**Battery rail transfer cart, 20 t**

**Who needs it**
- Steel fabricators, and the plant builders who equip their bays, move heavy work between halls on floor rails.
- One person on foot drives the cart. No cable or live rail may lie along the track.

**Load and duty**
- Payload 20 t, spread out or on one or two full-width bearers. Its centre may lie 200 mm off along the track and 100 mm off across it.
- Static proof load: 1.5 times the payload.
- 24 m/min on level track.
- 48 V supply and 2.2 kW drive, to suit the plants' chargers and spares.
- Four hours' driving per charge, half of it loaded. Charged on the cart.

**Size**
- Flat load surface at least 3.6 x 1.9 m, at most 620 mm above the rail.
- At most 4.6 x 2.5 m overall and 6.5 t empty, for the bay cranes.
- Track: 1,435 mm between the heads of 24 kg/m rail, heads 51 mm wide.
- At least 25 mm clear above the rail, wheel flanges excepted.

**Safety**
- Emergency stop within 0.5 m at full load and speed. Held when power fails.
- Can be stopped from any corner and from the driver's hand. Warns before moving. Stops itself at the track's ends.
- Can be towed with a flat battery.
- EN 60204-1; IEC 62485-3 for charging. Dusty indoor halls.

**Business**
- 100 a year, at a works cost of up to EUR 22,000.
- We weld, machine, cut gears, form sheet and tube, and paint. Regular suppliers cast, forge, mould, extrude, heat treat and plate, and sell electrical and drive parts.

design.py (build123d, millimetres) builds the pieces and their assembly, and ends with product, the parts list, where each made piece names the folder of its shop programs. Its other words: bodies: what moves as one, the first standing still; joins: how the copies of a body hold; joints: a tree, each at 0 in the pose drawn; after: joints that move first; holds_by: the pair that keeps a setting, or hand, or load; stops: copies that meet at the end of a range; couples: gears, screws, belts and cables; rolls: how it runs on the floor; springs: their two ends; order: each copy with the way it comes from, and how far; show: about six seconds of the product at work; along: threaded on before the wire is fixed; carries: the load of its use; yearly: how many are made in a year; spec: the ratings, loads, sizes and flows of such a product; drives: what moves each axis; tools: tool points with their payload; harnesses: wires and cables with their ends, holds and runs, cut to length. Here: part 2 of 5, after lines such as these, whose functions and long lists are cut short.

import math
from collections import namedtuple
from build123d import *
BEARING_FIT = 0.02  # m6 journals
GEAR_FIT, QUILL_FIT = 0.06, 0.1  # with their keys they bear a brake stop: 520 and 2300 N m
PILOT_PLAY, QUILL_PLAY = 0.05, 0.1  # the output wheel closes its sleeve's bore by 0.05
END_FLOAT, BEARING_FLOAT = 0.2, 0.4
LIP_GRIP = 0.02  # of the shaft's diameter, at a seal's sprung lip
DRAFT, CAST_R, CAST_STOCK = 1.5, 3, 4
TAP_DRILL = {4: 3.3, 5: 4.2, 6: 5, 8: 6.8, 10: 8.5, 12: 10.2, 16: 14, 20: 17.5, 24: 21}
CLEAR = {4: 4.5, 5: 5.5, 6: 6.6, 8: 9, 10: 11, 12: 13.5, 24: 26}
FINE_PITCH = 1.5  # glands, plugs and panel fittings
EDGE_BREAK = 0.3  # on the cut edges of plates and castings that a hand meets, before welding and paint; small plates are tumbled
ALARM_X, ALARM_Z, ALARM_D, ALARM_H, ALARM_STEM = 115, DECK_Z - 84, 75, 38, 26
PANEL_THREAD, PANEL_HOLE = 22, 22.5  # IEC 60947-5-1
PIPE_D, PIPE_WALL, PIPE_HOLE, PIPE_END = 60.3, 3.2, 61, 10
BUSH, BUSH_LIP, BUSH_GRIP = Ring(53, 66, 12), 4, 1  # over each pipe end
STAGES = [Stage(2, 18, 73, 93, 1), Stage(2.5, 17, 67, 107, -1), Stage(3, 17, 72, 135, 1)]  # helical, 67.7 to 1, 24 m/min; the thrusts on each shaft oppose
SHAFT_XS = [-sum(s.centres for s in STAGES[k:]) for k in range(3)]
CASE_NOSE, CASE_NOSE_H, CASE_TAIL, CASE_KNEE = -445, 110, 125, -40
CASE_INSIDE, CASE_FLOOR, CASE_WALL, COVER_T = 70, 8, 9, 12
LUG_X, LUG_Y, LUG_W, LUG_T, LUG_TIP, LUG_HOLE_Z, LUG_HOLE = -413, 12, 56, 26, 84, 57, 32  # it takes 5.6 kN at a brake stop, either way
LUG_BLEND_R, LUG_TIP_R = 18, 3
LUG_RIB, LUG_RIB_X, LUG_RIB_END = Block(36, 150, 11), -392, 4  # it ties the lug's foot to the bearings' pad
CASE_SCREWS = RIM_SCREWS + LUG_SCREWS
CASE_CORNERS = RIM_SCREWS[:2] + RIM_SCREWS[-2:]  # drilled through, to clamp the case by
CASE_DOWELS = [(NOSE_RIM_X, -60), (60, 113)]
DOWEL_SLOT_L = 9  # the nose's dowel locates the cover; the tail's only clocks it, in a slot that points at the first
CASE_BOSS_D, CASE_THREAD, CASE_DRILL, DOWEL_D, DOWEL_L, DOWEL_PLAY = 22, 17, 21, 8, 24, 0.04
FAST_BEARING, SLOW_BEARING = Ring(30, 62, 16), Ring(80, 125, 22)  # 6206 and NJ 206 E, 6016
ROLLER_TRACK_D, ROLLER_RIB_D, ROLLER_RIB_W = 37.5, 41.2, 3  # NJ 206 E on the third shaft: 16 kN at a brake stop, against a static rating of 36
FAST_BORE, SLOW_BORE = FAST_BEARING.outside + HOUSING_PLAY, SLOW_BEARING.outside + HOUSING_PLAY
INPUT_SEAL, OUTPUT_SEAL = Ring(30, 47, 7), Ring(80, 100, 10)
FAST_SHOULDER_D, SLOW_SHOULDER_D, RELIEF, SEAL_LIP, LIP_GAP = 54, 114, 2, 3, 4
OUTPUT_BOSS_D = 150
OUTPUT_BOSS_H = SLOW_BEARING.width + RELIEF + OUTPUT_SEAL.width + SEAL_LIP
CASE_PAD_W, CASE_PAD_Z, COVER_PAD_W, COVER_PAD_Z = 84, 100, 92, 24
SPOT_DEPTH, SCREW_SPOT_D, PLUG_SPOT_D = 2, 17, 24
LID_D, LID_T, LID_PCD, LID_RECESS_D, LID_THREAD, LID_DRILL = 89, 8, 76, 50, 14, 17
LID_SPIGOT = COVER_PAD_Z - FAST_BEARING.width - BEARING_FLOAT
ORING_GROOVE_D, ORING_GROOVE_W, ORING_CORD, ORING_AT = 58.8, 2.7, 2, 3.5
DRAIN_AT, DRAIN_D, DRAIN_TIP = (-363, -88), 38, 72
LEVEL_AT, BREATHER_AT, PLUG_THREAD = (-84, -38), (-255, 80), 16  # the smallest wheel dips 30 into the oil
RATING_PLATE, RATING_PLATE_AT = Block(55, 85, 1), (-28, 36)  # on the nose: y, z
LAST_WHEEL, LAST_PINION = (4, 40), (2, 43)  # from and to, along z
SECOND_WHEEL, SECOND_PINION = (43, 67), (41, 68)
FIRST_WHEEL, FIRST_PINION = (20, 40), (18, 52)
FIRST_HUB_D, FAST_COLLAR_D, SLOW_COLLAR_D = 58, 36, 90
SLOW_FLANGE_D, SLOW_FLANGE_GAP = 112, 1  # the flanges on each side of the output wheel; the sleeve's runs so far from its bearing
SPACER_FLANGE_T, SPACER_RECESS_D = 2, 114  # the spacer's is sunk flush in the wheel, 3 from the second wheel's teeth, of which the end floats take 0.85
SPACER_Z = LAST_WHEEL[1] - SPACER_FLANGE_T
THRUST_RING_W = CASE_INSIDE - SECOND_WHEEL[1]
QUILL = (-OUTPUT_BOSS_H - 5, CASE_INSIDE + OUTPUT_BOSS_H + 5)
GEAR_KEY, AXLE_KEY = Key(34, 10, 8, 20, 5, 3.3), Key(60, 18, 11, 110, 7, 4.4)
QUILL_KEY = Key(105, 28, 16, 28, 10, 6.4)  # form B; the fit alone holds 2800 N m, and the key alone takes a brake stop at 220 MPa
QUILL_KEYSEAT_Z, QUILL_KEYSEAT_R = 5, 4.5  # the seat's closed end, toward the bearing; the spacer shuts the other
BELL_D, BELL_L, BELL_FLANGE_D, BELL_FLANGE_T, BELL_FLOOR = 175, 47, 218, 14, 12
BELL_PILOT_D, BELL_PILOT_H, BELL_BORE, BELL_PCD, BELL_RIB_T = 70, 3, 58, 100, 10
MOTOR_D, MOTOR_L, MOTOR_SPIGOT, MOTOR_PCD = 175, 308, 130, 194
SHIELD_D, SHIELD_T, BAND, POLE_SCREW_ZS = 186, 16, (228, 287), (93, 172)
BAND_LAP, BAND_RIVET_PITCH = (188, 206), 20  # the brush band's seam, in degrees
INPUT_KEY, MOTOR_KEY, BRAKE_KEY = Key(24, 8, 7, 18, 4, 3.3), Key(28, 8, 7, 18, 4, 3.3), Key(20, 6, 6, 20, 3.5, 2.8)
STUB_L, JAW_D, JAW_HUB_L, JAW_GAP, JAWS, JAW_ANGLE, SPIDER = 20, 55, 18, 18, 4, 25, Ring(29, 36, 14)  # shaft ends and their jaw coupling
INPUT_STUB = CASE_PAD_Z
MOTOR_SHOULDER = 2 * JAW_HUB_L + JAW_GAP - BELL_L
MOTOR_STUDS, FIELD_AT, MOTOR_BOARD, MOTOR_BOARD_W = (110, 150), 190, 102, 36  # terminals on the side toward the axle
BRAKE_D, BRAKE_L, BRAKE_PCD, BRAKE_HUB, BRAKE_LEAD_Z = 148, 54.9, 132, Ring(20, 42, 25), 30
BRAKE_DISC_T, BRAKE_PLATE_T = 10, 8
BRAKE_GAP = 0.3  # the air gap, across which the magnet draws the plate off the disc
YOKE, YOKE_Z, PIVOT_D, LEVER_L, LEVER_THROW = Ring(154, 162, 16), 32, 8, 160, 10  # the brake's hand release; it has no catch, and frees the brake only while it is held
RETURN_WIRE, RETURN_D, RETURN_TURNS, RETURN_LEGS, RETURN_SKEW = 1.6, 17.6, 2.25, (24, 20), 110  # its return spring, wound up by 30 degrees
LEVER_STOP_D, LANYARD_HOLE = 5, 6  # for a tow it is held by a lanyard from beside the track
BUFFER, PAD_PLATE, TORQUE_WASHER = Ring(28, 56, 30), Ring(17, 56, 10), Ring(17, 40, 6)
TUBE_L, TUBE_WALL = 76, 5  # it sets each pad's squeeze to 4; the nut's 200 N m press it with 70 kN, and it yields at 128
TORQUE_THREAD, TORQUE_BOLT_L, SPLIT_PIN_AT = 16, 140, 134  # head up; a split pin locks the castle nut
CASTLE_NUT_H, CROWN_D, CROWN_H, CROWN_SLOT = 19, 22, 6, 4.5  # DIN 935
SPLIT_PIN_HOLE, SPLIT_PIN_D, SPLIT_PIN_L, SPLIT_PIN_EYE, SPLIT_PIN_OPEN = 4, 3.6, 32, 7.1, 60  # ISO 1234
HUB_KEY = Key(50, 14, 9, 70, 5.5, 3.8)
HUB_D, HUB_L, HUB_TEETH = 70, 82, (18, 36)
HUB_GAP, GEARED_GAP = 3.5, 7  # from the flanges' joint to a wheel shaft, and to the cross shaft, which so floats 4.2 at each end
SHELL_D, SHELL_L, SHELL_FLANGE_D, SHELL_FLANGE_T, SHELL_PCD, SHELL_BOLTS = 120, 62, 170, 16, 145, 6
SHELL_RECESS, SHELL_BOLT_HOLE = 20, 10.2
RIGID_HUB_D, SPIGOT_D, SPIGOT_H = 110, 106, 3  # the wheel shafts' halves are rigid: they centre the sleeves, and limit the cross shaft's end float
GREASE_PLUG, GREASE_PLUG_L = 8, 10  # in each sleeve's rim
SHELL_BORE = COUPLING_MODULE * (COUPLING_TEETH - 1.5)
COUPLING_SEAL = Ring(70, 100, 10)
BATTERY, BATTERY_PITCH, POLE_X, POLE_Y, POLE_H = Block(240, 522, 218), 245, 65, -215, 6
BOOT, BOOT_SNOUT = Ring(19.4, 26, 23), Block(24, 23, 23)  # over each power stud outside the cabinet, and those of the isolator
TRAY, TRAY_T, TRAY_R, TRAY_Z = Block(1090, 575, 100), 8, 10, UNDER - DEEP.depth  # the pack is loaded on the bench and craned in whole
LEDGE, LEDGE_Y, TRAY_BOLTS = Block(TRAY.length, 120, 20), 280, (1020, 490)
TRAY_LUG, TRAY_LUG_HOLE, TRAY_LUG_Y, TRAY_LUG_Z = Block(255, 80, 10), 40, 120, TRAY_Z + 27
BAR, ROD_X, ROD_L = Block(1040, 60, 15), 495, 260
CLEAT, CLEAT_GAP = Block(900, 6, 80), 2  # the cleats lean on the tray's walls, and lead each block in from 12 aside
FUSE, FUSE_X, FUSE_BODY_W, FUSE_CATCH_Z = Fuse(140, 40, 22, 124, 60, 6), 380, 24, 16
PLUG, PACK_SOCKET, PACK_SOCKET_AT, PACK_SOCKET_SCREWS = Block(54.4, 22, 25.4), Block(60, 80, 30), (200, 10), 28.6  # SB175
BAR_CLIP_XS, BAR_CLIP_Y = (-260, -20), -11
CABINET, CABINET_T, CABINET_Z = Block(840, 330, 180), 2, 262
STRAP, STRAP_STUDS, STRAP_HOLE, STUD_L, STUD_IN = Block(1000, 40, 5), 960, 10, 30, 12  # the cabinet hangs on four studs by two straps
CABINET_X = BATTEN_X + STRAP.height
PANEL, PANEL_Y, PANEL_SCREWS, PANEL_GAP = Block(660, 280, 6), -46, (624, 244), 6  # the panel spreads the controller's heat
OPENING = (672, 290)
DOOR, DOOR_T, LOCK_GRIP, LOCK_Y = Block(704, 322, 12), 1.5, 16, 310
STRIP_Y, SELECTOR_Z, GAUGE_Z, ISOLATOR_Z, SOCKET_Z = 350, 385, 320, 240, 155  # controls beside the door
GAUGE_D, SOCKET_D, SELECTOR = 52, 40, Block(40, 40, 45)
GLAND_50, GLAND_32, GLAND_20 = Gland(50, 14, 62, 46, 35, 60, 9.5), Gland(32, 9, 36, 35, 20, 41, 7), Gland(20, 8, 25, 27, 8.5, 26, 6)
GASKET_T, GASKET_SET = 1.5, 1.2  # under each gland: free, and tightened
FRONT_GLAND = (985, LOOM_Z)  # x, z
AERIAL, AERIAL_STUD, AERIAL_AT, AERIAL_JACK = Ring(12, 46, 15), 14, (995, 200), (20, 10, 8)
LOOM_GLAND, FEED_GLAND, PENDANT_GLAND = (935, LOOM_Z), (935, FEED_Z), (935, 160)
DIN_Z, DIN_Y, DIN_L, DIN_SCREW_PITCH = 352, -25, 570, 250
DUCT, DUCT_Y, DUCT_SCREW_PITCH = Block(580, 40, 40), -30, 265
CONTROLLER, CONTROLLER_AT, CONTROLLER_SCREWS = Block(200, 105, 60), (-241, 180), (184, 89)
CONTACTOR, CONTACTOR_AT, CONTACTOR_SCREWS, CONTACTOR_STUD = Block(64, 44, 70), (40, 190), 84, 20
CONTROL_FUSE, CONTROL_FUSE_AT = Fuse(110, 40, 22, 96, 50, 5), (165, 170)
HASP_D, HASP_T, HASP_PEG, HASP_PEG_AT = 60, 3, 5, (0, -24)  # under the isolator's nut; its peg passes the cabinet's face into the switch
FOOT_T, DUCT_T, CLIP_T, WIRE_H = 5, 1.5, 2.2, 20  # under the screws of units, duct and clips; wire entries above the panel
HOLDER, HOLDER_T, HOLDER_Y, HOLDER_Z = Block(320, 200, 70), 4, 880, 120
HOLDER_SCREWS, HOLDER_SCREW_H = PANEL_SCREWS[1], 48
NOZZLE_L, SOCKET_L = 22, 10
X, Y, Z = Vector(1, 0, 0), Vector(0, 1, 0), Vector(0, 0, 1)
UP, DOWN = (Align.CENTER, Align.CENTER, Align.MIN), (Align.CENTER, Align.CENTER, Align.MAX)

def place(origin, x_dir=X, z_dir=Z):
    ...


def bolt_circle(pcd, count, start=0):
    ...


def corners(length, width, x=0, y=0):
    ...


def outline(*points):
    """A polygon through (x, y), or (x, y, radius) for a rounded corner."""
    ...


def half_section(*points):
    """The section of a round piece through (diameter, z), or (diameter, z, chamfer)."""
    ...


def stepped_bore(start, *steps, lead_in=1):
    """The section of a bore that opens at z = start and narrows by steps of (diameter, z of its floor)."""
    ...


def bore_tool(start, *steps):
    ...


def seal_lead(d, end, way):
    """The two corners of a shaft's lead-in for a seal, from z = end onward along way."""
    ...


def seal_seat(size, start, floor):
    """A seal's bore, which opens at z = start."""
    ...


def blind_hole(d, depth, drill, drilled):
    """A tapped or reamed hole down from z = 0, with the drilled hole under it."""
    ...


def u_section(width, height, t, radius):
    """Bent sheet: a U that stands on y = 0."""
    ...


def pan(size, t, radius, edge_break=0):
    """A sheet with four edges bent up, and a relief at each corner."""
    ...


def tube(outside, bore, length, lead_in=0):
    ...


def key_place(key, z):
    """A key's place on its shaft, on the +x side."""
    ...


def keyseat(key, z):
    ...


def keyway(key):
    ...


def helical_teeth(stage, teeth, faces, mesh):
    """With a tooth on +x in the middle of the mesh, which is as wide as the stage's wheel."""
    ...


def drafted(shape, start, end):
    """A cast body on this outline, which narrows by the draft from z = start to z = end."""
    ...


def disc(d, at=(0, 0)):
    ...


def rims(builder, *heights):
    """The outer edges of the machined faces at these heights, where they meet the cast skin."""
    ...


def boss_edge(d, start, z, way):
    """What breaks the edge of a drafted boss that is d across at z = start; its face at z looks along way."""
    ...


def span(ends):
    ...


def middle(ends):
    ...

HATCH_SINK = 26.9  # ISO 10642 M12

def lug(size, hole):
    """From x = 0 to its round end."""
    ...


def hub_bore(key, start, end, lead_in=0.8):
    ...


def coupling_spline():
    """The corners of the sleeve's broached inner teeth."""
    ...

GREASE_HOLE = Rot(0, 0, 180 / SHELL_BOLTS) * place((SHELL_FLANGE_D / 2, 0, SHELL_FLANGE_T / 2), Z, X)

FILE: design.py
def make_coupling_sleeve():
    recess = COUPLING_SEAL.outside
    with BuildPart() as sleeve:
        revolve(half_section((recess, SPIGOT_H), (SPIGOT_D, SPIGOT_H), (SPIGOT_D, 0, 0.5), (SHELL_FLANGE_D, 0, 1), (SHELL_FLANGE_D, SHELL_FLANGE_T, 1),
                             (SHELL_D, SHELL_FLANGE_T), (SHELL_D, SHELL_L, 4), (SHELL_BORE, SHELL_L), (SHELL_BORE, SHELL_RECESS), (recess, SHELL_RECESS)), Axis.Z)
        add(seal_seat(COUPLING_SEAL, SHELL_L, SHELL_L - COUPLING_SEAL.width), mode=Mode.SUBTRACT)
        extrude(outline(*coupling_spline()), SHELL_L, mode=Mode.SUBTRACT)
        with Locations(*bolt_circle(SHELL_PCD, SHELL_BOLTS)):
            Hole(SHELL_BOLT_HOLE / 2)
        with Locations(GREASE_HOLE):
            add(blind_hole(GREASE_PLUG, GREASE_PLUG_L + 2, TAP_DRILL[GREASE_PLUG], SHELL_FLANGE_D / 2), mode=Mode.SUBTRACT)
    return sleeve.part


def make_rigid_hub():
    """A puller takes it by its flange."""
    spigot, start, end = SPIGOT_D - PILOT_PLAY, END_FLOAT - SPIGOT_H, HUB_GAP + HUB_L
    with BuildPart() as hub:
        revolve(half_section((0, start), (spigot, start, 0.5), (spigot, 0), (SHELL_FLANGE_D, 0, 1), (SHELL_FLANGE_D, SHELL_FLANGE_T, 1),
                             (RIGID_HUB_D, SHELL_FLANGE_T), (RIGID_HUB_D, SHELL_L, 4), (HUB_D, SHELL_L), (HUB_D, end, 1), (0, end)), Axis.Z)
        revolve(hub_bore(HUB_KEY, start, end), Axis.Z, mode=Mode.SUBTRACT)
        add(keyway(HUB_KEY), mode=Mode.SUBTRACT)
        with Locations(*bolt_circle(SHELL_PCD, SHELL_BOLTS)):
            Hole(SHELL_BOLT_HOLE / 2)
    return hub.part


# ======== Reducer

def case_outline(inset=0):
    half = [(CASE_NOSE + inset, CASE_NOSE_H - inset, 25 - inset), (CASE_KNEE, CASE_TAIL - inset, 400 - inset), (CASE_TAIL - inset, CASE_TAIL - inset, 50 - inset)]
    return outline(*half, *[(x, -y, r) for x, y, r in half[::-1]])


def edges_at(builder, z):
    """The feet of the bosses that stand on the face at this height."""
    face = builder.faces().filter_by(Plane.XY).filter_by_position(Axis.Z, z - 0.01, z + 0.01).sort_by(SortBy.AREA)[-1]
    return [edge for wire in face.inner_wires() for edge in wire.edges()]


PAD_MIDDLE, PAD_SPAN = (SHAFT_XS[0] + SHAFT_XS[2]) / 2, SHAFT_XS[2] - SHAFT_XS[0]


def case_hollow():
    with BuildPart() as hollow:
        with BuildSketch(Plane.XY.offset(-CAST_STOCK)):
            add(case_outline(CASE_WALL))
            with Locations(*CASE_SCREWS, *CASE_DOWELS):
                Circle(CASE_BOSS_D / 2, mode=Mode.SUBTRACT)
            offset(amount=-2 * CAST_R)
            offset(amount=2 * CAST_R)  # rounds the feet of the bosses
        extrude(amount=CASE_INSIDE + CAST_STOCK, taper=DRAFT)
        fillet(hollow.edges().group_by(Axis.Z)[-1], CAST_R)
    return hollow.part


def gear_case_casting():
    back = CASE_INSIDE + CASE_FLOOR
    with BuildPart() as case:
        add(drafted(case_outline(), -CAST_STOCK, back))
        fillet(case.edges().group_by(Axis.Z)[-1], 2 * CAST_R)
        add(case_hollow(), mode=Mode.SUBTRACT)
        with BuildSketch(Plane.XY.offset(back)) as pad:
            with Locations((PAD_MIDDLE, 0)):
                SlotCenterToCenter(PAD_SPAN, CASE_PAD_W)
            with Locations((SHAFT_XS[0], 0)):
                Circle(BELL_D / 2)
            fillet(pad.vertices().filter_by_position(Axis.X, SHAFT_XS[0], SHAFT_XS[1]), 10)
        extrude(amount=CASE_PAD_Z + CAST_STOCK - back, taper=DRAFT)
        with BuildSketch(Plane.XY.offset(back)):
            Circle(OUTPUT_BOSS_D / 2)
        extrude(amount=OUTPUT_BOSS_H + CAST_STOCK - CASE_FLOOR, taper=DRAFT)
        fillet(edges_at(case, back), CAST_R)
    return case.part


def output_bores(start, way):
    """Bearing seat, relief and lip, from the inside of the case outward. All three oil seals go in from outside, against their lips."""
    steps = [(SLOW_BORE, SLOW_BEARING.width), (SLOW_SHOULDER_D, SLOW_BEARING.width + RELIEF), (OUTPUT_SEAL.bore + LIP_GAP, OUTPUT_BOSS_H)]
    return [(d, start + way * depth) for d, depth in steps]


BLIND_BORES = [(FAST_BORE, CASE_INSIDE + FAST_BEARING.width), (FAST_SHOULDER_D, CASE_INSIDE + FAST_BEARING.width + RELIEF)]
INPUT_BORES = [*BLIND_BORES, (INPUT_SEAL.bore + LIP_GAP, CASE_PAD_Z)]
CASE_CROWN, INPUT_SEAL_Z = CASE_INSIDE + OUTPUT_BOSS_H, CASE_PAD_Z - BELL_PILOT_H
BELL_SCREWS = bolt_circle(BELL_PCD, 4, 45)
MOTOR_SCREWS = bolt_circle(MOTOR_PCD, 4, 45)
LID_SCREWS = bolt_circle(LID_PCD, 4, 45)
DOWEL_DRILL, DOWEL_DEPTH = DOWEL_D - 0.2, DOWEL_L - COVER_T + 1
DOWEL_SINK = DOWEL_SLOT_L + 2 * EDGE_BREAK
NOSE_DOWEL, TAIL_DOWEL = CASE_DOWELS
DOWEL_SLOT_ANGLE = math.degrees(math.atan2(TAIL_DOWEL[1] - NOSE_DOWEL[1], TAIL_DOWEL[0] - NOSE_DOWEL[0]))


def make_gear_case():
    with BuildPart() as case:
        add(gear_case_casting())
        split(bisect_by=Plane.XY)
        split(bisect_by=Plane.XY.offset(CASE_CROWN), keep=Keep.BOTTOM)
        with Locations((CASE_NOSE, 0, CASE_PAD_Z)):
            Box(-2 * CASE_NOSE - OUTPUT_BOSS_D - 10, 2 * CASE_TAIL, 2 * CAST_STOCK, align=UP, mode=Mode.SUBTRACT)
        chamfer(rims(case, 0, CASE_PAD_Z, CASE_CROWN), EDGE_BREAK)
        add(bore_tool(CASE_INSIDE, *output_bores(CASE_INSIDE, 1)), mode=Mode.SUBTRACT)
        add(seal_seat(OUTPUT_SEAL, CASE_CROWN, CASE_CROWN - OUTPUT_SEAL.width), mode=Mode.SUBTRACT)
        with Locations(*[(x, 0) for x in SHAFT_XS[1:]]):
            add(bore_tool(CASE_INSIDE, *BLIND_BORES), mode=Mode.SUBTRACT)
        with Locations((SHAFT_XS[0], 0)):
            add(bore_tool(CASE_INSIDE, *INPUT_BORES), mode=Mode.SUBTRACT)
            add(bore_tool(CASE_PAD_Z, (BELL_PILOT_D, INPUT_SEAL_Z)), mode=Mode.SUBTRACT)
            add(seal_seat(INPUT_SEAL, INPUT_SEAL_Z, INPUT_SEAL_Z - INPUT_SEAL.width), mode=Mode.SUBTRACT)
            with Locations(*[(x, y, CASE_PAD_Z) for x, y in BELL_SCREWS]):
                add(blind_hole(8, CASE_THREAD, TAP_DRILL[8], CASE_DRILL), mode=Mode.SUBTRACT)
        with Locations(*[place((x, y, 0), X, -Z) for x, y in CASE_SCREWS]):
            add(blind_hole(8, CASE_THREAD, TAP_DRILL[8], CASE_DRILL), mode=Mode.SUBTRACT)
        with Locations(*CASE_CORNERS):
            Hole(TAP_DRILL[8] / 2)
        with Locations(*[place((x, y, 0), X, -Z) for x, y in CASE_DOWELS]):
            add(blind_hole(DOWEL_D, DOWEL_DEPTH, DOWEL_DRILL, DOWEL_DEPTH + 2), mode=Mode.SUBTRACT)
    return case.part


def torque_lug():
    """It tapers from a wide blend at its foot."""
    foot, tip = LUG_T / 2, LUG_T / 2 - (LUG_TIP - COVER_T) * math.tan(math.radians(DRAFT))
    toe = foot + LUG_BLEND_R + 2 * CAST_R
    half = [(toe, 0), (toe, -COVER_T), (foot, -COVER_T, LUG_BLEND_R), (tip, -LUG_TIP, LUG_TIP_R)]
    with BuildPart() as lug:
        with BuildSketch(mode=Mode.PRIVATE) as plan:
            RectangleRounded(LUG_W, 2 * toe, CAST_R)
        add(drafted(plan.sketch, -COVER_T, -LUG_TIP))
        extrude(Plane.YZ * outline(*half, *[(-y, *rest) for y, *rest in half[::-1]]), LUG_W, both=True, mode=Mode.INTERSECT)
    return lug.part


def lug_rib():
    """Across the lug's foot, into which it blends; it falls away toward both ends."""
    crest, end = -COVER_T - LUG_RIB.height, LUG_RIB.width / 2
    half = [(end, 0), (end, -COVER_T - LUG_RIB_END), (LUG_T, crest)]
    back, pad_end = LUG_RIB_X - LUG_X + LUG_RIB.length / 2, (SHAFT_XS[0] - LUG_X, -LUG_Y)
    with BuildPart() as rib:
        extrude(Plane.YZ * outline(*half, *[(-y, z) for y, z in half[::-1]]), LUG_W, both=True)
        add(torque_lug())
        fillet(edges_at(rib, crest), CAST_R)
        with BuildSketch(mode=Mode.PRIVATE) as plan:
            with Locations((LUG_RIB_X - LUG_X, 0)):
                RectangleRounded(LUG_RIB.length, LUG_RIB.width, 4 * CAST_R)
            with Locations(pad_end):
                Circle(COVER_PAD_W / 2)
            fillet([v for v in plan.vertices() if abs(v.X - back) < 0.01 and abs(v.Y - pad_end[1]) < COVER_PAD_W / 2], 2 * CAST_R)
        add(drafted(plan.sketch, -COVER_T, -LUG_TIP), mode=Mode.INTERSECT)
    return rib.part


def case_cover_casting():
    with BuildPart() as cover:
        add(drafted(case_outline(), CAST_STOCK, -COVER_T))
        fillet(cover.edges().group_by(Axis.Z)[0], 2)
        with BuildSketch(mode=Mode.PRIVATE) as pad, Locations((PAD_MIDDLE, 0)):
            SlotCenterToCenter(PAD_SPAN, COVER_PAD_W)
        add(drafted(pad.sketch, -COVER_T, -COVER_PAD_Z - CAST_STOCK))
        add(drafted(disc(OUTPUT_BOSS_D), -COVER_T, -OUTPUT_BOSS_H - CAST_STOCK))
        add(drafted(disc(DRAIN_D, DRAIN_AT), -COVER_T, -DRAIN_TIP - CAST_STOCK))
        with Locations((LUG_X, LUG_Y)):
            add(lug_rib())
        fillet(edges_at(cover, -COVER_T), CAST_R)
        with Locations((LUG_X, LUG_Y)):
            add(torque_lug())
    return cover.part


def make_case_cover():
    with BuildPart() as cover:
        add(case_cover_casting())
        split(bisect_by=Plane.XY, keep=Keep.BOTTOM)
        with Locations((PAD_MIDDLE, 0, -COVER_PAD_Z)):
            Box(PAD_SPAN + COVER_PAD_W, COVER_PAD_W, CAST_STOCK, align=DOWN, mode=Mode.SUBTRACT)
        for at, z, d in (((0, 0), -OUTPUT_BOSS_H, OUTPUT_BOSS_D), (DRAIN_AT, -DRAIN_TIP, DRAIN_D)):
            with Locations((*at, z)):
                Cylinder(d / 2, CAST_STOCK, align=DOWN, mode=Mode.SUBTRACT)
            with Locations(at):
                add(boss_edge(d, -COVER_T, z, -1), mode=Mode.SUBTRACT)
        chamfer(rims(cover, 0, -COVER_PAD_Z), EDGE_BREAK)
        add(bore_tool(0, *output_bores(0, -1)), mode=Mode.SUBTRACT)
        add(seal_seat(OUTPUT_SEAL, -OUTPUT_BOSS_H, OUTPUT_SEAL.width - OUTPUT_BOSS_H), mode=Mode.SUBTRACT)
        with Locations(*[(x, 0) for x in SHAFT_XS]):
            for mouth in (0, -COVER_PAD_Z):
                add(bore_tool(mouth, (FAST_BORE, -COVER_PAD_Z / 2)), mode=Mode.SUBTRACT)
            with Locations(*[place((x, y, -COVER_PAD_Z), X, -Z) for x, y in LID_SCREWS]):
                add(blind_hole(6, LID_THREAD, TAP_DRILL[6], LID_DRILL), mode=Mode.SUBTRACT)
        for spots, d, spot_d in ((CASE_SCREWS, CLEAR[8], SCREW_SPOT_D), ((LEVEL_AT, BREATHER_AT), PLUG_THREAD, PLUG_SPOT_D)):
            with Locations(*[place((x, y, -COVER_T), X, -Z) for x, y in spots]):
                CounterBoreHole(d / 2, spot_d / 2, SPOT_DEPTH)
        with Locations(NOSE_DOWEL):
            Hole((DOWEL_D + DOWEL_PLAY) / 2)
        with BuildSketch(), Locations(TAIL_DOWEL):
            SlotOverall(DOWEL_SLOT_L, DOWEL_D + DOWEL_PLAY, rotation=DOWEL_SLOT_ANGLE)
        extrude(amount=-COVER_T, mode=Mode.SUBTRACT)
        with Locations(*[place((x, y, -COVER_T), X, -Z) for x, y in CASE_DOWELS]):
            CounterSinkHole(DOWEL_DRILL / 2, DOWEL_SINK / 2, counter_sink_angle=90)
        with Locations(DRAIN_AT):
            Hole((PLUG_THREAD - FINE_PITCH) / 2)
        with Locations((*DRAIN_AT, -DRAIN_TIP)):
            Hole(PLUG_THREAD / 2, CASE_THREAD)
        with Locations(place((LUG_X, LUG_Y, -LUG_HOLE_Z), X, Y)):
            Hole(LUG_HOLE / 2, LUG_T)
    return cover.part


def make_rating_plate():
    with BuildPart() as plate:
        with BuildSketch():
            RectangleRounded(RATING_PLATE.length, RATING_PLATE.width, 3)
        extrude(amount=RATING_PLATE.height)
    return plate.part


def make_reducer_cap():
    spigot, near, far = FAST_BEARING.outside - PILOT_PLAY, ORING_GROOVE_W / 2 - ORING_AT, -ORING_GROOVE_W / 2 - ORING_AT
    with BuildPart() as cap:
        revolve(half_section((0, LID_T), (LID_D, LID_T, 1), (LID_D, 0, 0.5), (spigot, 0), (spigot, near), (ORING_GROOVE_D, near), (ORING_GROOVE_D, far), (spigot, far),
                             (spigot, -LID_SPIGOT, 0.5), (LID_RECESS_D, -LID_SPIGOT), (LID_RECESS_D, RELIEF - LID_SPIGOT), (0, RELIEF - LID_SPIGOT)), Axis.Z)
        with Locations(*LID_SCREWS):
            Hole(CLEAR[6] / 2)
    return cap.part


def motor_bell_casting():
    neck = BELL_L - BELL_FLANGE_T
    with BuildPart() as bell:
        add(drafted(disc(BELL_FLANGE_D), BELL_L + CAST_STOCK, neck))
        add(drafted(disc(BELL_D), neck, -BELL_PILOT_H - CAST_STOCK))
        fillet(edges_at(bell, neck), CAST_R)
        with BuildPart(mode=Mode.PRIVATE) as ribs:
            with BuildSketch(mode=Mode.PRIVATE) as rib:
                Rectangle(BELL_RIB_T, BELL_FLANGE_D)
            add(drafted(rib.sketch, neck, 0))
            revolve(half_section((0, neck), (BELL_FLANGE_D - 4, neck), (BELL_D - 4, 0), (0, 0)), Axis.Z, mode=Mode.INTERSECT)
        add(ribs.part)
    return bell.part


def make_motor_bell():
    with BuildPart() as bell:
        add(motor_bell_casting())
        pilot, beyond = BELL_PILOT_D - PILOT_PLAY, BELL_FLANGE_D + 10
        revolve(half_section((BELL_BORE, END_FLOAT - BELL_PILOT_H), (pilot, END_FLOAT - BELL_PILOT_H, 0.4), (pilot, 0), (beyond, 0), (beyond, BELL_L),
                             (MOTOR_SPIGOT, BELL_L, 1), (MOTOR_SPIGOT, BELL_FLOOR), (BELL_BORE, BELL_FLOOR)), Axis.Z, mode=Mode.INTERSECT)
        add([boss_edge(BELL_D, BELL_L - BELL_FLANGE_T, 0, -1), boss_edge(BELL_FLANGE_D, BELL_L + CAST_STOCK, BELL_L, 1)], mode=Mode.SUBTRACT)
        with Locations(*BELL_SCREWS):
            Hole(CLEAR[8] / 2)
        with Locations(*MOTOR_SCREWS):
            Hole(4)  # M8
    return bell.part


FAST_JOURNAL, ROLLER_JOURNAL, GEAR_SEAT = FAST_BEARING.bore + BEARING_FIT / 2, FAST_BEARING.bore + BEARING_FIT, GEAR_KEY.shaft + GEAR_FIT
FAST_ENDS = (-FAST_BEARING.width, CASE_INSIDE + FAST_BEARING.width)


def make_input_pinion():
    stub, end = INPUT_KEY.shaft + BEARING_FIT, INPUT_STUB + STUB_L
    with BuildPart() as shaft:
        revolve(half_section((0, FAST_ENDS[0]), (FAST_JOURNAL, FAST_ENDS[0], 1), *seal_lead(FAST_JOURNAL, INPUT_STUB, -1)[::-1], (stub, INPUT_STUB), (stub, end, 0.5), (0, end)), Axis.Z)
        add(helical_teeth(STAGES[0], STAGES[0].pinion, FIRST_PINION, FIRST_WHEEL))
        add(keyseat(INPUT_KEY, INPUT_STUB + STUB_L / 2), mode=Mode.SUBTRACT)
    return shaft.part


def make_second_pinion():
    step = THRUST_RING_W + 0.5
    with BuildPart() as shaft:
        revolve(half_section((0, FAST_ENDS[0]), (FAST_JOURNAL, FAST_ENDS[0], 1), (FAST_JOURNAL, step), (GEAR_SEAT, step, 0.5), (GEAR_SEAT, SECOND_PINION[1]),
                             (FAST_COLLAR_D, SECOND_PINION[1]), (FAST_COLLAR_D, CASE_INSIDE), (FAST_JOURNAL, CASE_INSIDE), (FAST_JOURNAL, FAST_ENDS[1], 1), (0, FAST_ENDS[1])), Axis.Z)
        add(helical_teeth(STAGES[1], STAGES[1].pinion, SECOND_PINION, SECOND_WHEEL))
        add(keyseat(GEAR_KEY, FIRST_WHEEL[0]), mode=Mode.SUBTRACT)
    return shaft.part


def make_third_pinion():
    step = SECOND_WHEEL[1] - END_FLOAT
    with BuildPart() as shaft:
        revolve(half_section((0, FAST_ENDS[0]), (ROLLER_JOURNAL, FAST_ENDS[0], 1), (ROLLER_JOURNAL, 0), (FAST_COLLAR_D, 0), (FAST_COLLAR_D, LAST_PINION[0]),
                             (GEAR_SEAT, LAST_PINION[0]), (GEAR_SEAT, step, 0.5), (ROLLER_JOURNAL, step), (ROLLER_JOURNAL, FAST_ENDS[1], 1), (0, FAST_ENDS[1])), Axis.Z)
        add(helical_teeth(STAGES[2], STAGES[2].pinion, LAST_PINION, LAST_WHEEL))
        add(keyseat(GEAR_KEY, middle(SECOND_WHEEL)), mode=Mode.SUBTRACT)
    return shaft.part


def make_first_wheel():
    hub = (THRUST_RING_W, SECOND_PINION[0])
    with BuildPart() as wheel:
        add(helical_teeth(STAGES[0], STAGES[0].wheel, FIRST_WHEEL, FIRST_WHEEL))
        revolve(half_section((0, hub[0]), (FIRST_HUB_D, hub[0], 1), (FIRST_HUB_D, hub[1]), (0, hub[1])), Axis.Z)
        revolve(hub_bore(GEAR_KEY, *hub), Axis.Z, mode=Mode.SUBTRACT)
        add(keyway(GEAR_KEY), mode=Mode.SUBTRACT)
    return wheel.part


def make_second_wheel():
    with BuildPart() as wheel:
        add(helical_teeth(STAGES[1], STAGES[1].wheel, SECOND_WHEEL, SECOND_WHEEL))
        revolve(hub_bore(GEAR_KEY, *SECOND_WHEEL), Axis.Z, mode=Mode.SUBTRACT)
        add(keyway(GEAR_KEY), mode=Mode.SUBTRACT)
    return wheel.part


HALF_PITCH = 180 / STAGES[2].wheel


def make_output_wheel():
    with BuildPart() as wheel:
        add(helical_teeth(STAGES[2], STAGES[2].wheel, LAST_WHEEL, LAST_WHEEL))
        revolve(hub_bore(QUILL_KEY, LAST_WHEEL[0], SPACER_Z), Axis.Z, mode=Mode.SUBTRACT)
        revolve(stepped_bore(LAST_WHEEL[1], (SPACER_RECESS_D, SPACER_Z), lead_in=0.5), Axis.Z, mode=Mode.SUBTRACT)
        add(keyway(QUILL_KEY), rotation=(0, 0, HALF_PITCH), mode=Mode.SUBTRACT)
    return wheel.part


SLOW_JOURNAL, QUILL_SEAT_D = SLOW_BEARING.bore + BEARING_FIT, QUILL_KEY.shaft + QUILL_FIT


def make_output_sleeve():
    step = SPACER_Z - END_FLOAT
    with BuildPart() as sleeve:
        revolve(half_section((AXLE_KEY.shaft, QUILL[0], 1), *seal_lead(SLOW_JOURNAL, QUILL[0], 1), (SLOW_JOURNAL, 0), (SLOW_COLLAR_D, 0), (SLOW_COLLAR_D, SLOW_FLANGE_GAP),
                             (SLOW_FLANGE_D, SLOW_FLANGE_GAP), (SLOW_FLANGE_D, LAST_WHEEL[0]), (QUILL_SEAT_D, LAST_WHEEL[0]), (QUILL_SEAT_D, step, 0.5),
                             (SLOW_JOURNAL, step), *seal_lead(SLOW_JOURNAL, QUILL[1], -1)[::-1], (AXLE_KEY.shaft, QUILL[1], 1)), Axis.Z)
        add(keyway(AXLE_KEY), mode=Mode.SUBTRACT)
        with BuildSketch(Plane(Rot(0, 0, 180) * key_place(QUILL_KEY, SPACER_Z))):
            RectangleRounded(2 * (SPACER_Z - QUILL_KEYSEAT_Z), QUILL_KEY.width, QUILL_KEYSEAT_R)
        extrude(amount=QUILL_KEY.height, mode=Mode.SUBTRACT)
    return sleeve.part


def make_output_spacer():
    bore, flange, end = SLOW_BEARING.bore + 0.2, SPACER_FLANGE_T, CASE_INSIDE - BEARING_FLOAT - SPACER_Z
    with BuildPart() as spacer:
        revolve(half_section((bore, 0, 0.5), (SLOW_FLANGE_D, 0, 0.5), (SLOW_FLANGE_D, flange), (SLOW_COLLAR_D, flange), (SLOW_COLLAR_D, end, 0.5), (bore, end, 0.5)), Axis.Z)
    return spacer.part


def make_input_spacer():
    return tube(FAST_COLLAR_D + 2, FAST_BEARING.bore + 0.2, FIRST_PINION[0], 0.5)


def make_thrust_ring():
    return tube(FAST_COLLAR_D + 4, FAST_BEARING.bore + 0.2, THRUST_RING_W)


def make_torque_tube():
    return tube(BUFFER.bore, BUFFER.bore - 2 * TUBE_WALL, TUBE_L)


def make_pad_plate():
    return washer(PAD_PLATE)


# ======== Battery tray, cabinet and pendant holder

def make_battery_tray():
    with BuildPart() as tray:
        add(pan(TRAY, TRAY_T, TRAY_R))
        with Locations((ROD_X, 0), (-ROD_X, 0)):
            Hole(5)  # M10
        with Locations(*corners(*TRAY_BOLTS)):
            Hole(CLEAR[12] / 2)
    return tray.part


def make_tray_lug():
    return lug(TRAY_LUG, TRAY_LUG_HOLE)


def make_tray_cleat():
    with BuildPart() as cleat:
        Box(*CLEAT, align=UP)
    return cleat.part


FUSE_HOLES = [(FUSE_X + side * FUSE.screws / 2, 0) for side in (-1, 1)]
SOCKET_HOLES = [(PACK_SOCKET_AT[0] + side * PACK_SOCKET_SCREWS / 2, 0) for side in (-1, 1)]
BAR_HOLES = FUSE_HOLES + SOCKET_HOLES + [(x, BAR_CLIP_Y) for x in BAR_CLIP_XS]


def make_clamp_bar():
    with BuildPart() as bar:
        Box(*BAR, align=UP)
        with Locations((ROD_X, 0), (-ROD_X, 0)):
            Hole(CLEAR[10] / 2)
        with Locations(*BAR_HOLES):
            Hole(3)  # M6
    return bar.part


SHELL_DEPTH = CABINET.height - CABINET_T


def make_cabinet_shell():
    with BuildPart() as shell:
        extrude(Plane.YZ * u_section(CABINET.width, SHELL_DEPTH, CABINET_T, CABINET_T), CABINET.length / 2 - CABINET_T, both=True)
    return shell.part


def make_cabinet_strap():
    with BuildPart() as strap:
        Box(*STRAP, align=UP)
        with GridLocations(STRAP_STUDS, 0, 2, 1):
            Hole(STRAP_HOLE / 2)
    return strap.part


def cabinet_end(*fittings):
    half = CABINET.width / 2
    with BuildPart() as wall:
        extrude(outline((0, -half, 2 * CABINET_T), (SHELL_DEPTH, -half), (SHELL_DEPTH, half), (0, half, 2 * CABINET_T)), CABINET_T)
        for (x, z), d in fittings:
            with Locations((x - CABINET_X, z - CABINET_Z)):
                Hole(d / 2 + 0.2)
        chamfer(wall.edges().filter_by(Plane.XY), EDGE_BREAK)
    return wall.part

def make_cabinet_front_end():
    return cabinet_end((FRONT_GLAND, GLAND_50.thread), (AERIAL_AT, AERIAL.bore))


def make_cabinet_rear_end():
    return cabinet_end((LOOM_GLAND, GLAND_32.thread), (FEED_GLAND, GLAND_32.thread), (PENDANT_GLAND, GLAND_20.thread))


def make_cabinet_face():
    with BuildPart() as face:
        with BuildSketch():
            Rectangle(CABINET.length, CABINET.width)
            with Locations((PANEL_Y, 0)):
                RectangleRounded(*OPENING, 5, mode=Mode.SUBTRACT)
            for z, d in ((SELECTOR_Z, PANEL_HOLE), (GAUGE_Z, GAUGE_D + 0.5), (ISOLATOR_Z, PANEL_HOLE), (SOCKET_Z, SOCKET_D + 0.5)):
                with Locations((STRIP_Y, z - CABINET_Z)):
                    Circle(d / 2, mode=Mode.SUBTRACT)
            with Locations((STRIP_Y, ISOLATOR_Z - CABINET_Z)), Locations(HASP_PEG_AT):
                Circle(HASP_PEG / 2 + 0.15, mode=Mode.SUBTRACT)
        extrude(amount=CABINET_T)
        chamfer(face.edges().filter_by(Plane.XY), EDGE_BREAK)
    return face.part


def lock_outline(play=0):
    """A 19 mm cam lock's barrel, with its two flats."""
    with BuildSketch() as shape:
        Circle((19 + play) / 2)
        Rectangle(30, 16 + play, mode=Mode.INTERSECT)
    return shape.sketch


def make_cabinet_door():
    with BuildPart() as door:
        add(pan(DOOR, DOOR_T, DOOR_T))
        extrude(Pos(LOCK_Y, 0) * lock_outline(0.3), DOOR_T, mode=Mode.SUBTRACT)
    return door.part


DIN_SCREWS = [(DIN_Y + k * DIN_SCREW_PITCH, DIN_Z) for k in (-1, 0, 1)]
DUCT_SCREWS = [(DUCT_Y + k * DUCT_SCREW_PITCH, CABINET_Z) for k in (-1, 0, 1)]
UNIT_SCREWS = [*corners(*CONTROLLER_SCREWS, *CONTROLLER_AT),
               *[(y + side * pitch / 2, z) for (y, z), pitch in ((CONTACTOR_AT, CONTACTOR_SCREWS), (CONTROL_FUSE_AT, CONTROL_FUSE.screws)) for side in (-1, 1)]]
PANEL_HOLES = [(y - PANEL_Y, z - CABINET_Z) for y, z in DIN_SCREWS + DUCT_SCREWS + UNIT_SCREWS]


def make_mounting_panel():
    with BuildPart() as panel:
        with BuildSketch():
            RectangleRounded(PANEL.length, PANEL.width, 5)
        extrude(amount=PANEL.height)
        with Locations(*corners(*PANEL_SCREWS)):
            Hole(CLEAR[8] / 2)
        with Locations(*PANEL_HOLES):
            Hole(2.5)  # M5
    return panel.part


def make_pendant_holder():
    with BuildPart() as holder:
        add(pan(HOLDER, HOLDER_T, HOLDER_T, EDGE_BREAK))
        with Locations(*[place((side * HOLDER_SCREWS / 2, 0, HOLDER_SCREW_H), X, Y) for side in (-1, 1)]):
            Hole(CLEAR[8] / 2)  # through both walls: the key passes the outer one
    return holder.part


# ======== Standard parts

HEXAGON = {6: (10, 4), 8: (13, 5.3), 10: (16, 6.4), 12: (18, 7.5), 16: (24, 10), 20: (30, 12.5)}  # ISO 4017: flats, head
SOCKET_HEAD = {4: (7, 3), 6: (10, 5), 8: (13, 6)}  # ISO 4762: head, key


def hexagon(flats, height, bore=0):
    with BuildPart() as head:
        with BuildSketch():
            RegularPolygon(flats / 2, 6, major_radius=False)
        extrude(amount=height)
        bevel = min(flats / 12, height / 3)
        revolve(half_section((bore, 0), (0.98 * flats, 0), (1.2 * flats, bevel), (1.2 * flats, height - bevel), (0.98 * flats, height), (bore, height)), Axis.Z, mode=Mode.INTERSECT)
    return head.part


def washer(size):
    return tube(size.outside, size.bore, size.width)


def lock_nut():
    """ISO 7040 M10."""
    with BuildPart() as nut:
        add(hexagon(16, 8.4, 10))
        revolve(half_section((10, 8.4), (15, 8.4), (15, 11.4, 1.1), (10, 11.4)), Axis.Z)
    return nut.part


def flange_nut():
    """DIN 6923 M8."""
    with BuildPart() as nut:
        add(hexagon(13, 8, 8))
        add(tube(17.9, 8, 1.2))
    return nut.part


def shank(d, length):
    return half_section((0, 0), (d, 0), (d, -length, 0.6), (0, -length))


def hex_bolt(d, length):
    with BuildPart() as bolt:
        add(hexagon(*HEXAGON[d]))
        revolve(shank(d, length), Axis.Z)
    return bolt.part


def make_torque_bolt():
    with BuildPart() as bolt:
        add(hex_bolt(TORQUE_THREAD, TORQUE_BOLT_L))
        with Locations(place((0, 0, -SPLIT_PIN_AT), X, Y)):
            Hole(SPLIT_PIN_HOLE / 2)
    return bolt.part


def make_castle_nut():
    with BuildPart() as nut:
        add(hexagon(HEXAGON[TORQUE_THREAD][0], CASTLE_NUT_H - CROWN_H, TORQUE_THREAD))
        add(tube(CROWN_D, TORQUE_THREAD, CASTLE_NUT_H))
        with Locations((0, 0, CASTLE_NUT_H)), PolarLocations(CROWN_D / 2, 6, 30):
            Box(CROWN_D / 2, CROWN_SLOT, CROWN_H, align=DOWN, mode=Mode.SUBTRACT)
    return nut.part


def make_split_pin():
    """Its eye stands on z = 0; its legs are bent apart beyond the nut's crown."""
    r, turn = SPLIT_PIN_D / 2, math.radians(SPLIT_PIN_OPEN)
    with BuildPart() as pin:
        with BuildSketch() as wire:
            Circle(r)
            split(bisect_by=Plane.YZ.offset(0.05))
        with BuildLine(Plane.XZ) as leg:
            Line((0, 0), (0, -CROWN_D))
            knee = TangentArc((0, -CROWN_D), (SPLIT_PIN_D * (1 - math.cos(turn)), -CROWN_D - SPLIT_PIN_D * math.sin(turn)), tangent=(0, -1))
            Line(knee @ 1, knee @ 1 + (knee % 1) * (SPLIT_PIN_L - CROWN_D - knee.length))
        sweep(wire.sketch, leg.line)
        mirror(about=Plane.YZ)
        Cylinder(r, r, align=UP)
        with Locations(place((0, 0, SPLIT_PIN_EYE / 2 + r / 4), X, Y)):
            Torus((SPLIT_PIN_EYE - r) / 2, r / 2)
    return pin.part


def socket_part(section, top, key, depth):
    with BuildPart() as screw:
        revolve(section, Axis.Z)
        with BuildSketch(Plane.XY.offset(top)):
            RegularPolygon(key / 2, 6, major_radius=False)
        extrude(amount=-depth, mode=Mode.SUBTRACT)
    return screw.part


def cap_screw(d, length):
    head, key = SOCKET_HEAD[d]
    return socket_part(half_section((0, d), (head, d, d / 10), (head, 0), (d, 0), (d, -length, 0.6), (0, -length)), d, key, 0.55 * d)


def set_screw(d, length):
    return socket_part(shank(d, length), 0, d / 2, 0.39 * length)


def make_panel_stud():
    with BuildPart() as stud:
        revolve(half_section((0, 0), (9, 0), (9, 1), (8, 1), (8, 25, 0.6), (0, 25)), Axis.Z)
    return stud.part


def make_hatch_screw():
    return socket_part(half_section((0, 0), (HATCH_SINK, 0), (12, (12 - HATCH_SINK) / 2), (12, -25, 1.2), (0, -25)), 0, 8, 5)


def make_oil_plug():
    return socket_part(half_section((0, 3), (21, 3, 0.5), (21, 0), (PLUG_THREAD, 0), (PLUG_THREAD, -12, 1), (0, -12)), 3, 8, 7.5)


def pan_screw(length):
    with BuildPart() as screw:
        Cylinder(4.75, 3.7, align=UP)
        fillet(screw.edges().group_by(Axis.Z)[-1], 2.2)
        revolve(shank(5, length), Axis.Z)
        with Locations((0, 0, 3.7)):
            Box(4.4, 1, 4, mode=Mode.SUBTRACT)
            Box(1, 4.4, 4, mode=Mode.SUBTRACT)
    return screw.part


def rod(d, length, align=UP):
    with BuildPart() as pin:
        Cylinder(d / 2, length, align=align)
        chamfer(pin.edges().filter_by(GeomType.CIRCLE), 0.6)
    return pin.part


def parallel_key(key, form=SlotOverall):
    with BuildPart() as piece:
        with BuildSketch():
            form(key.length, key.width)
        extrude(amount=key.height)
        chamfer(piece.edges().filter_by(Plane.XY), 0.4)
    return piece.part


def circlip(clip):
    with BuildPart() as ring:
        add(tube(clip.outside, clip.groove, clip.thickness))
        with Locations((0, -clip.outside / 2)):
            Box(7, clip.outside / 2, 3 * clip.thickness, mode=Mode.SUBTRACT)
        with Locations(*[(side * 7, -(clip.outside + clip.groove) / 4 + 0.6) for side in (-1, 1)]):
            Hole(1.25)
    return ring.part


def raceway(size, play, inset):
    """Across the inner ring's two shoulders and the track between them."""
    d, w = size.bore + 0.32 * (size.outside - size.bore) + play, size.width
    return [(d, inset), (d, w / 4), (d - w / 4, w / 2), (d, 3 * w / 4), (d, w - inset)]


def inner_ring(size):
    with BuildPart() as ring:
        revolve(half_section((size.bore, size.width, 1), (size.bore, 0, 1), *raceway(size, 0, 0)), Axis.Z)
    return ring.part


def outer_ring(size):
    land, w = size.outside - 0.25 * (size.outside - size.bore), size.width
    with BuildPart() as ring:
        revolve(half_section(*raceway(size, 0.1, 1), (land, w - 1), (land, w), (size.outside, w, 1), (size.outside, 0, 1), (land, 0), (land, 1)), Axis.Z)
    return ring.part


def make_roller_bearing_inner():
    """Its rib is at z = 0, toward the gears."""
    bore, _, w = FAST_BEARING
    with BuildPart() as ring:
        revolve(half_section((bore, w, 0.6), (bore, 0, 1), (ROLLER_RIB_D, 0), (ROLLER_RIB_D, ROLLER_RIB_W), (ROLLER_TRACK_D, ROLLER_RIB_W), (ROLLER_TRACK_D, w, 0.6)), Axis.Z)
    return ring.part


def make_roller_bearing_outer():
    (_, outside, w), track, near, far = FAST_BEARING, ROLLER_TRACK_D + 0.05, ROLLER_RIB_W + 0.05, FAST_BEARING.width - ROLLER_RIB_W
    land = outside - 9.5
    with BuildPart() as ring:
        revolve(half_section((track, near), (track, far), (land, far), (land, w), (outside, w, 1), (outside, 0, 1), (land, 0), (land, near)), Axis.Z)
    return ring.part


def shaft_seal(size, dust_lip=True):
    """DIN 3760 AS, or A without the dust lip; its back is on z = 0."""
    d, w, lip = size.bore, size.width, size.bore * (1 - LIP_GRIP)
    with BuildPart() as seal:
        revolve(half_section((d + 4, 0), (size.outside, 0, 0.6), (size.outside, w, 0.6), (size.outside - 5, w), (size.outside - 5, 2.5), (d + 6, 2.5),
                             (d + 7, w - 1), (d + 4, w - 0.5), (lip, w - 2.5), (d + 3, 2), *[(lip, 1), (lip, 0.4)] * dust_lip), Axis.Z)
    return seal.part


def jaw_sectors(start, end, angle):
    """One hub's jaws from z = start to z = end, the first of them about this angle."""
    with BuildPart() as jaw:
        revolve(half_section((SPIDER.outside, start), (JAW_D, start), (JAW_D, end), (SPIDER.outside, end)), Axis.Z, JAW_ANGLE)
    return [Rot(0, 0, angle - JAW_ANGLE / 2 + 360 * k / JAWS) * jaw.part for k in range(JAWS)]


def jaw_hub(key, angle):
    with BuildPart() as hub:
        add(tube(JAW_D, key.shaft, JAW_HUB_L))
        revolve(hub_bore(key, 0, JAW_HUB_L, 0.5), Axis.Z, mode=Mode.SUBTRACT)
        add(jaw_sectors(JAW_HUB_L, JAW_HUB_L + (JAW_GAP + SPIDER.width) / 2, angle))
        add(keyway(key), mode=Mode.SUBTRACT)
    return hub.part


def make_jaw_spider():
    with BuildPart() as spider:
        add(tube(JAW_D - 1, SPIDER.bore, SPIDER.width))
        for angle in (0, 180 / JAWS):
            add(jaw_sectors(0, SPIDER.width, angle), mode=Mode.SUBTRACT)
        with Locations((0, 0, SPIDER.width / 2)), PolarLocations((SPIDER.outside + JAW_D) / 4, 2 * JAWS, 90 / JAWS):
            Cylinder(2, JAW_GAP)  # pips that keep the hubs apart
    return spider.part


def make_terminal_boot():
    """It grips the collar under a stud; the lug leaves through its snout, along +x."""
    wall = 3
    with BuildPart() as boot:
        Cylinder(BOOT.outside / 2, BOOT.width, align=UP)
        Box(*BOOT_SNOUT, align=(Align.MIN, Align.CENTER, Align.MIN))
        chamfer(boot.edges().group_by(Axis.Z)[-1], 1.5)
        Cylinder(BOOT.bore / 2, BOOT.width - wall, align=UP, mode=Mode.SUBTRACT)
        with Locations((0, 0, wall)):
            Box(BOOT_SNOUT.length, BOOT_SNOUT.width - 2 * wall, BOOT_SNOUT.height - 2 * wall, align=(Align.MIN, Align.CENTER, Align.MIN), mode=Mode.SUBTRACT)
    return boot.part


def make_conduit_bush():
    """The pipe ends at z = 0."""
    socket, back = PIPE_D - BUSH_GRIP, BUSH_LIP - BUSH.width
    with BuildPart() as bush:
        revolve(half_section((BUSH.bore, 0), (socket, 0), (socket, back, 0.5), (BUSH.outside, back), (BUSH.outside, BUSH_LIP), (BUSH.bore, BUSH_LIP)), Axis.Z)
        fillet(bush.edges().filter_by(GeomType.CIRCLE).group_by(Axis.Z)[-1], 3)
    return bush.part


def make_cap_o_ring():
    with BuildPart() as ring:
        Torus((58.5 + ORING_CORD) / 2, ORING_CORD / 2)
    return ring.part


def make_grease_nipple():
    with BuildPart() as nipple:
        add(hexagon(9, 3))
        revolve(half_section((0, -5.5), (8, -5.5, 0.5), (8, 0), (6, 3), (4.4, 6), (6.5, 7.5), (6.5, 8.5), (4, 10.5), (0, 10.5)), Axis.Z)
    return nipple.part


def make_breather():
    with BuildPart() as breather:
        add(hexagon(19, 18))
        revolve(shank(PLUG_THREAD, 12), Axis.Z)
        with Locations(place((0, 0, 11), X, Y)):
            Cylinder(5, 14, align=UP)
        with Locations(place((0, 14, 11), X, Y)):
            Cylinder(8, 8, align=UP)
    return breather.part


def gland(size):
    with BuildPart() as body:
        add(hexagon(size.flats, size.height / 4))
        with Locations((0, 0, 0.3 * size.height)):
            add(hexagon(size.flats, size.height / 3))
        revolve(half_section((0, -size.length), (size.thread, -size.length, 0.7), (size.thread, 0), (size.flats - 2, 0), (size.flats - 2, size.height, size.height / 6), (0, size.height)), Axis.Z)
        Hole(size.cable / 2)  # its rubber insert is one with the body
    return body.part


def gland_gasket(size):
    return tube(size.flats, size.thread + 0.2, GASKET_T)


def gland_nut(size):
    return hexagon(size.nut_flats, size.nut_height, size.thread)


def clip_centre(d):
    """Where the bundle lies in a P-clip whose screw is on the origin; it runs along y."""
    return Vector(-d / 2 - 8, 0, d / 2 + 2.8)


def p_clip(d):
    centre = clip_centre(d)
    with BuildPart() as clip:
        with BuildSketch(Plane.XZ):
            add(outline((centre.X, 0), (7.5, 0), (7.5, CLIP_T), (centre.X, CLIP_T)))
            with Locations((centre.X, centre.Z)):
                Circle(centre.Z)
                Circle(d / 2, mode=Mode.SUBTRACT)
        extrude(amount=7.5, both=True)
        Hole(3.2)
    return clip.part



def make_motor_frame():
    """Flange face on z = 0; +x faces the axle."""
    with BuildPart() as motor:
        with BuildSketch():
            Circle(SHIELD_D / 2)
            with Locations(*MOTOR_SCREWS):
                Circle(10)
                Circle(CLEAR[8] / 2, mode=Mode.SUBTRACT)
        extrude(amount=SHIELD_T)
        spigot = MOTOR_SPIGOT - PILOT_PLAY
        revolve(half_section((0, -3.5), (spigot, -3.5, 0.5), (spigot, 0), (MOTOR_D, 0), (MOTOR_D, BAND[1] + 2), (MOTOR_D - 8, BAND[1] + 2), (MOTOR_D - 8, BAND[1] + 8),
                             (MOTOR_D, BAND[1] + 8), (MOTOR_D, MOTOR_L, 3), (0, MOTOR_L)), Axis.Z)
        with Locations((MOTOR_BOARD, 0, MOTOR_STUDS[1])):
            Box(20, MOTOR_BOARD_W, 124, align=(Align.MAX, Align.CENTER, Align.CENTER))
        with Locations(*[place((MOTOR_BOARD + POLE_H, 0, z), Z, X) for z in MOTOR_STUDS]):
            Cylinder(10, POLE_H, align=DOWN)
            add(power_stud())
        with PolarLocations(MOTOR_D / 2 - 1, 4, 45), Locations(*[place((0, 0, z), Z, X) for z in POLE_SCREW_ZS]):
            Cylinder(6, 2.5, align=UP)
        with BuildSketch(Plane.XY.offset(middle(POLE_SCREW_ZS))):  # rating plate
            SlotArc(CenterArc((0, 0), MOTOR_D / 2, 232, 26), 2)
        extrude(amount=28, both=True)
        revolve(half_section((0, -4), (110, -4), (110, MOTOR_SHOULDER + 2), (35.4, MOTOR_SHOULDER + 2), (35.4, 22), (150, 22), (150, 60), (102, 60), (102, 200), (150, 200), (150, BAND[1]),
                             (25.4, BAND[1]), (25.4, MOTOR_L), (0, MOTOR_L)), Axis.Z, mode=Mode.SUBTRACT)  # room for the armature
        with Locations(*[(x, y, MOTOR_L) for x, y in BRAKE_SCREWS]):
            Hole(3, 15)  # M6
    return motor.part


def make_motor_armature():
    stub, tail, end = MOTOR_KEY.shaft + BEARING_FIT, BRAKE_KEY.shaft - PILOT_PLAY, MOTOR_L + BRAKE_HUB.width + 3
    with BuildPart() as armature:
        revolve(half_section((0, MOTOR_SHOULDER - STUB_L), (stub, MOTOR_SHOULDER - STUB_L, 0.5), (stub, MOTOR_SHOULDER), (35, MOTOR_SHOULDER), (35, 32), (100, 32, 12), (100, 228, 12),
                             (70, 228), (70, 278), (25, 278), (25, MOTOR_L), (tail, MOTOR_L), (tail, end, 1), (0, end)), Axis.Z)
        add(keyseat(MOTOR_KEY, MOTOR_SHOULDER - STUB_L / 2), mode=Mode.SUBTRACT)
        add(keyseat(BRAKE_KEY, MOTOR_L + BRAKE_HUB.width / 2), mode=Mode.SUBTRACT)
    return armature.part


def make_brush_band():
    with BuildPart() as band:
        add(tube(MOTOR_D + 2, MOTOR_D, span(BAND)))
        with Locations((0, MOTOR_D / 2 + 10.5, span(BAND) / 2)):  # the band's clasp and screw
            Box(12, 20, 30)
            Cylinder(4, 34, rotation=(0, 90, 0))
        lap = half_section((MOTOR_D + 1, 0), (MOTOR_D + 4, 0), (MOTOR_D + 4, span(BAND)), (MOTOR_D + 1, span(BAND)))
        revolve(Rot(0, 0, BAND_LAP[0]) * lap, Axis.Z, span(BAND_LAP))
        with Locations(Rot(0, 0, middle(BAND_LAP)) * place((MOTOR_D / 2 + 1, 0, span(BAND) / 2), Z, X)), GridLocations(BAND_RIVET_PITCH, 0, 3, 1):
            Cone(3.5, 2, 2.5, align=UP)  # rivets
    return band.part


BRAKE_SCREWS = bolt_circle(BRAKE_PCD, 3, 100)
BRAKE_PIVOTS = [place((0, side * BRAKE_D / 2, YOKE_Z), X, side * Y) for side in (-1, 1)]
RETURN_SPRING = BRAKE_PIVOTS[1] * Rot(0, 0, RETURN_SKEW)
RETURN_TIPS = [Vector(RETURN_D / 2, RETURN_LEGS[0], -1.5), Vector(-RETURN_LEGS[1], -RETURN_D / 2, -6)]  # in the lever, in the magnet


def make_brake_magnet():
    """The coil body, and the three sleeves that it stands on."""
    bore, face = BRAKE_HUB.outside + 1, BRAKE_DISC_T + BRAKE_PLATE_T + BRAKE_GAP
    with BuildPart() as brake:
        revolve(half_section((bore, face), (BRAKE_D, face, 0.5), (BRAKE_D, BRAKE_L, 1.5), (95, BRAKE_L), (95, BRAKE_L - 0.8), (bore, BRAKE_L - 0.8)), Axis.Z)
        with Locations(*BRAKE_SCREWS):
            Cylinder(5.5, face, align=UP)
            Hole(3.2)
        with Locations(*BRAKE_PIVOTS):
            Hole(PIVOT_D / 2, 10)
        with Locations(RETURN_SPRING * Pos(RETURN_TIPS[1])):
            Cylinder(RETURN_WIRE / 2 + 0.05, YOKE.width, align=UP, mode=Mode.SUBTRACT)
        with Locations(place((-YOKE.outside / 2, 0, YOKE_Z - (YOKE.width + LEVER_STOP_D) / 2), Z, X)):
            Cylinder(LEVER_STOP_D / 2, YOKE.width, align=UP)  # the lever's rest
    return brake.part


def make_brake_return_spring():
    """Round the upper pivot's head; releasing the brake winds it tighter."""
    pitch, foot = RETURN_WIRE + 0.1, (YOKE.outside - BRAKE_D + RETURN_WIRE) / 2 + 0.2
    with BuildPart() as spring:
        with BuildLine() as path:
            coil = Helix(pitch, RETURN_TURNS * pitch, RETURN_D / 2, (0, 0, foot), lefthand=True)
            for end, leg, tip in zip((0, 1), RETURN_LEGS, RETURN_TIPS):
                rise = (2 * end - 1) * leg * pitch / math.pi / RETURN_D
                FilletPolyline(coil @ end, (tip.X, tip.Y, (coil @ end).Z + rise), tip, radius=1.5 * RETURN_WIRE)
        with BuildSketch(Plane(origin=path.wire() @ 0)) as wire:
            Circle(RETURN_WIRE / 2)
        sweep(wire.sketch, path.wire())
    return spring.part


def make_brake_plate():
    with BuildPart() as plate:
        add(tube(BRAKE_D - 1, BRAKE_HUB.outside + 1, BRAKE_PLATE_T, 0.5))
        with Locations(*BRAKE_SCREWS):
            Hole(5.6)
    return plate.part


def make_brake_pivot():
    head = (YOKE.outside - BRAKE_D) / 2 + 0.3
    with BuildPart() as pivot:
        revolve(half_section((0, -10), (PIVOT_D, -10), (PIVOT_D, head), (15, head), (15, head + 5, 1.5), (0, head + 5)), Axis.Z)
    return pivot.part


def make_brake_lever():
    """A yoke about y on the two pivots, its handle toward -x."""
    half, lap = YOKE.width / 2, 7
    with BuildPart() as lever:
        section = half_section((YOKE.bore, -half), (YOKE.outside, -half), (YOKE.outside, half), (YOKE.bore, half))
        revolve(Rot(0, 0, 90 - lap) * section, Axis.Z, 180 + 2 * lap)
        with Locations(place((0, 0, 0), X, Y)):
            Hole(PIVOT_D / 2 + 0.05)
        root = YOKE.bore / 2 + 1
        revolve(Rot(0, -90, 0) * half_section((0, root), (10, root), (10, LEVER_L - 25), (20, LEVER_L - 25, 3), (20, LEVER_L, 4), (0, LEVER_L)), Axis.X)
        with Locations(place((2 * LANYARD_HOLE - LEVER_L, 0, 0), X, Y)):
            Hole(LANYARD_HOLE / 2)
        with Locations(Pos(0, 0, -YOKE_Z) * RETURN_SPRING * Pos(RETURN_TIPS[0])):
            Hole(RETURN_WIRE / 2 + 0.05, YOKE.width)
    return lever.part


def make_brake_disc():
    with BuildPart() as disc:
        add(tube(119, BRAKE_HUB.bore, BRAKE_DISC_T))
        add(tube(BRAKE_HUB.outside, BRAKE_HUB.bore, BRAKE_HUB.width))
        add(keyway(BRAKE_KEY), mode=Mode.SUBTRACT)
    return disc.part


def m12_socket():
    """IEC 61076-2-101."""
    return tube(12, 8.3, SOCKET_L)


def make_alarm():
    rim = ALARM_D / 2
    with BuildPart() as alarm:
        revolve(Plane.XZ * outline((0, 0), (rim, 0), (rim, 10, 2), (rim - 3, 10), (rim - 4, ALARM_H, 22), (0, ALARM_H)), Axis.Z)
        revolve(shank(PANEL_THREAD, ALARM_STEM), Axis.Z)
        with Locations((0, 0, -ALARM_STEM - SOCKET_L)):
            add(m12_socket())
    return alarm.part


def power_stud():
    """An M8 terminal, with room for a lug under its nut."""
    with BuildPart() as stud:
        Cylinder(4, 14, align=UP)
        with BuildSketch(Plane.XY.offset(3)):
            RegularPolygon(6.5, 6, major_radius=False)
        extrude(amount=6.8)
    return stud.part


def make_battery():
    with BuildPart() as battery:
        Box(*BATTERY, align=UP)
        fillet(battery.edges().filter_by(Axis.Z), 10)
        with Locations(*[(0, side * BATTERY.width / 2, BATTERY.height - 40) for side in (-1, 1)]):
            Box(110, 30, 30, mode=Mode.SUBTRACT)  # grips
        with Locations(*[(side * POLE_X, POLE_Y, BATTERY.height + POLE_H) for side in (-1, 1)]):
            Cylinder(10, POLE_H, align=DOWN)
            add(power_stud())
    return battery.part
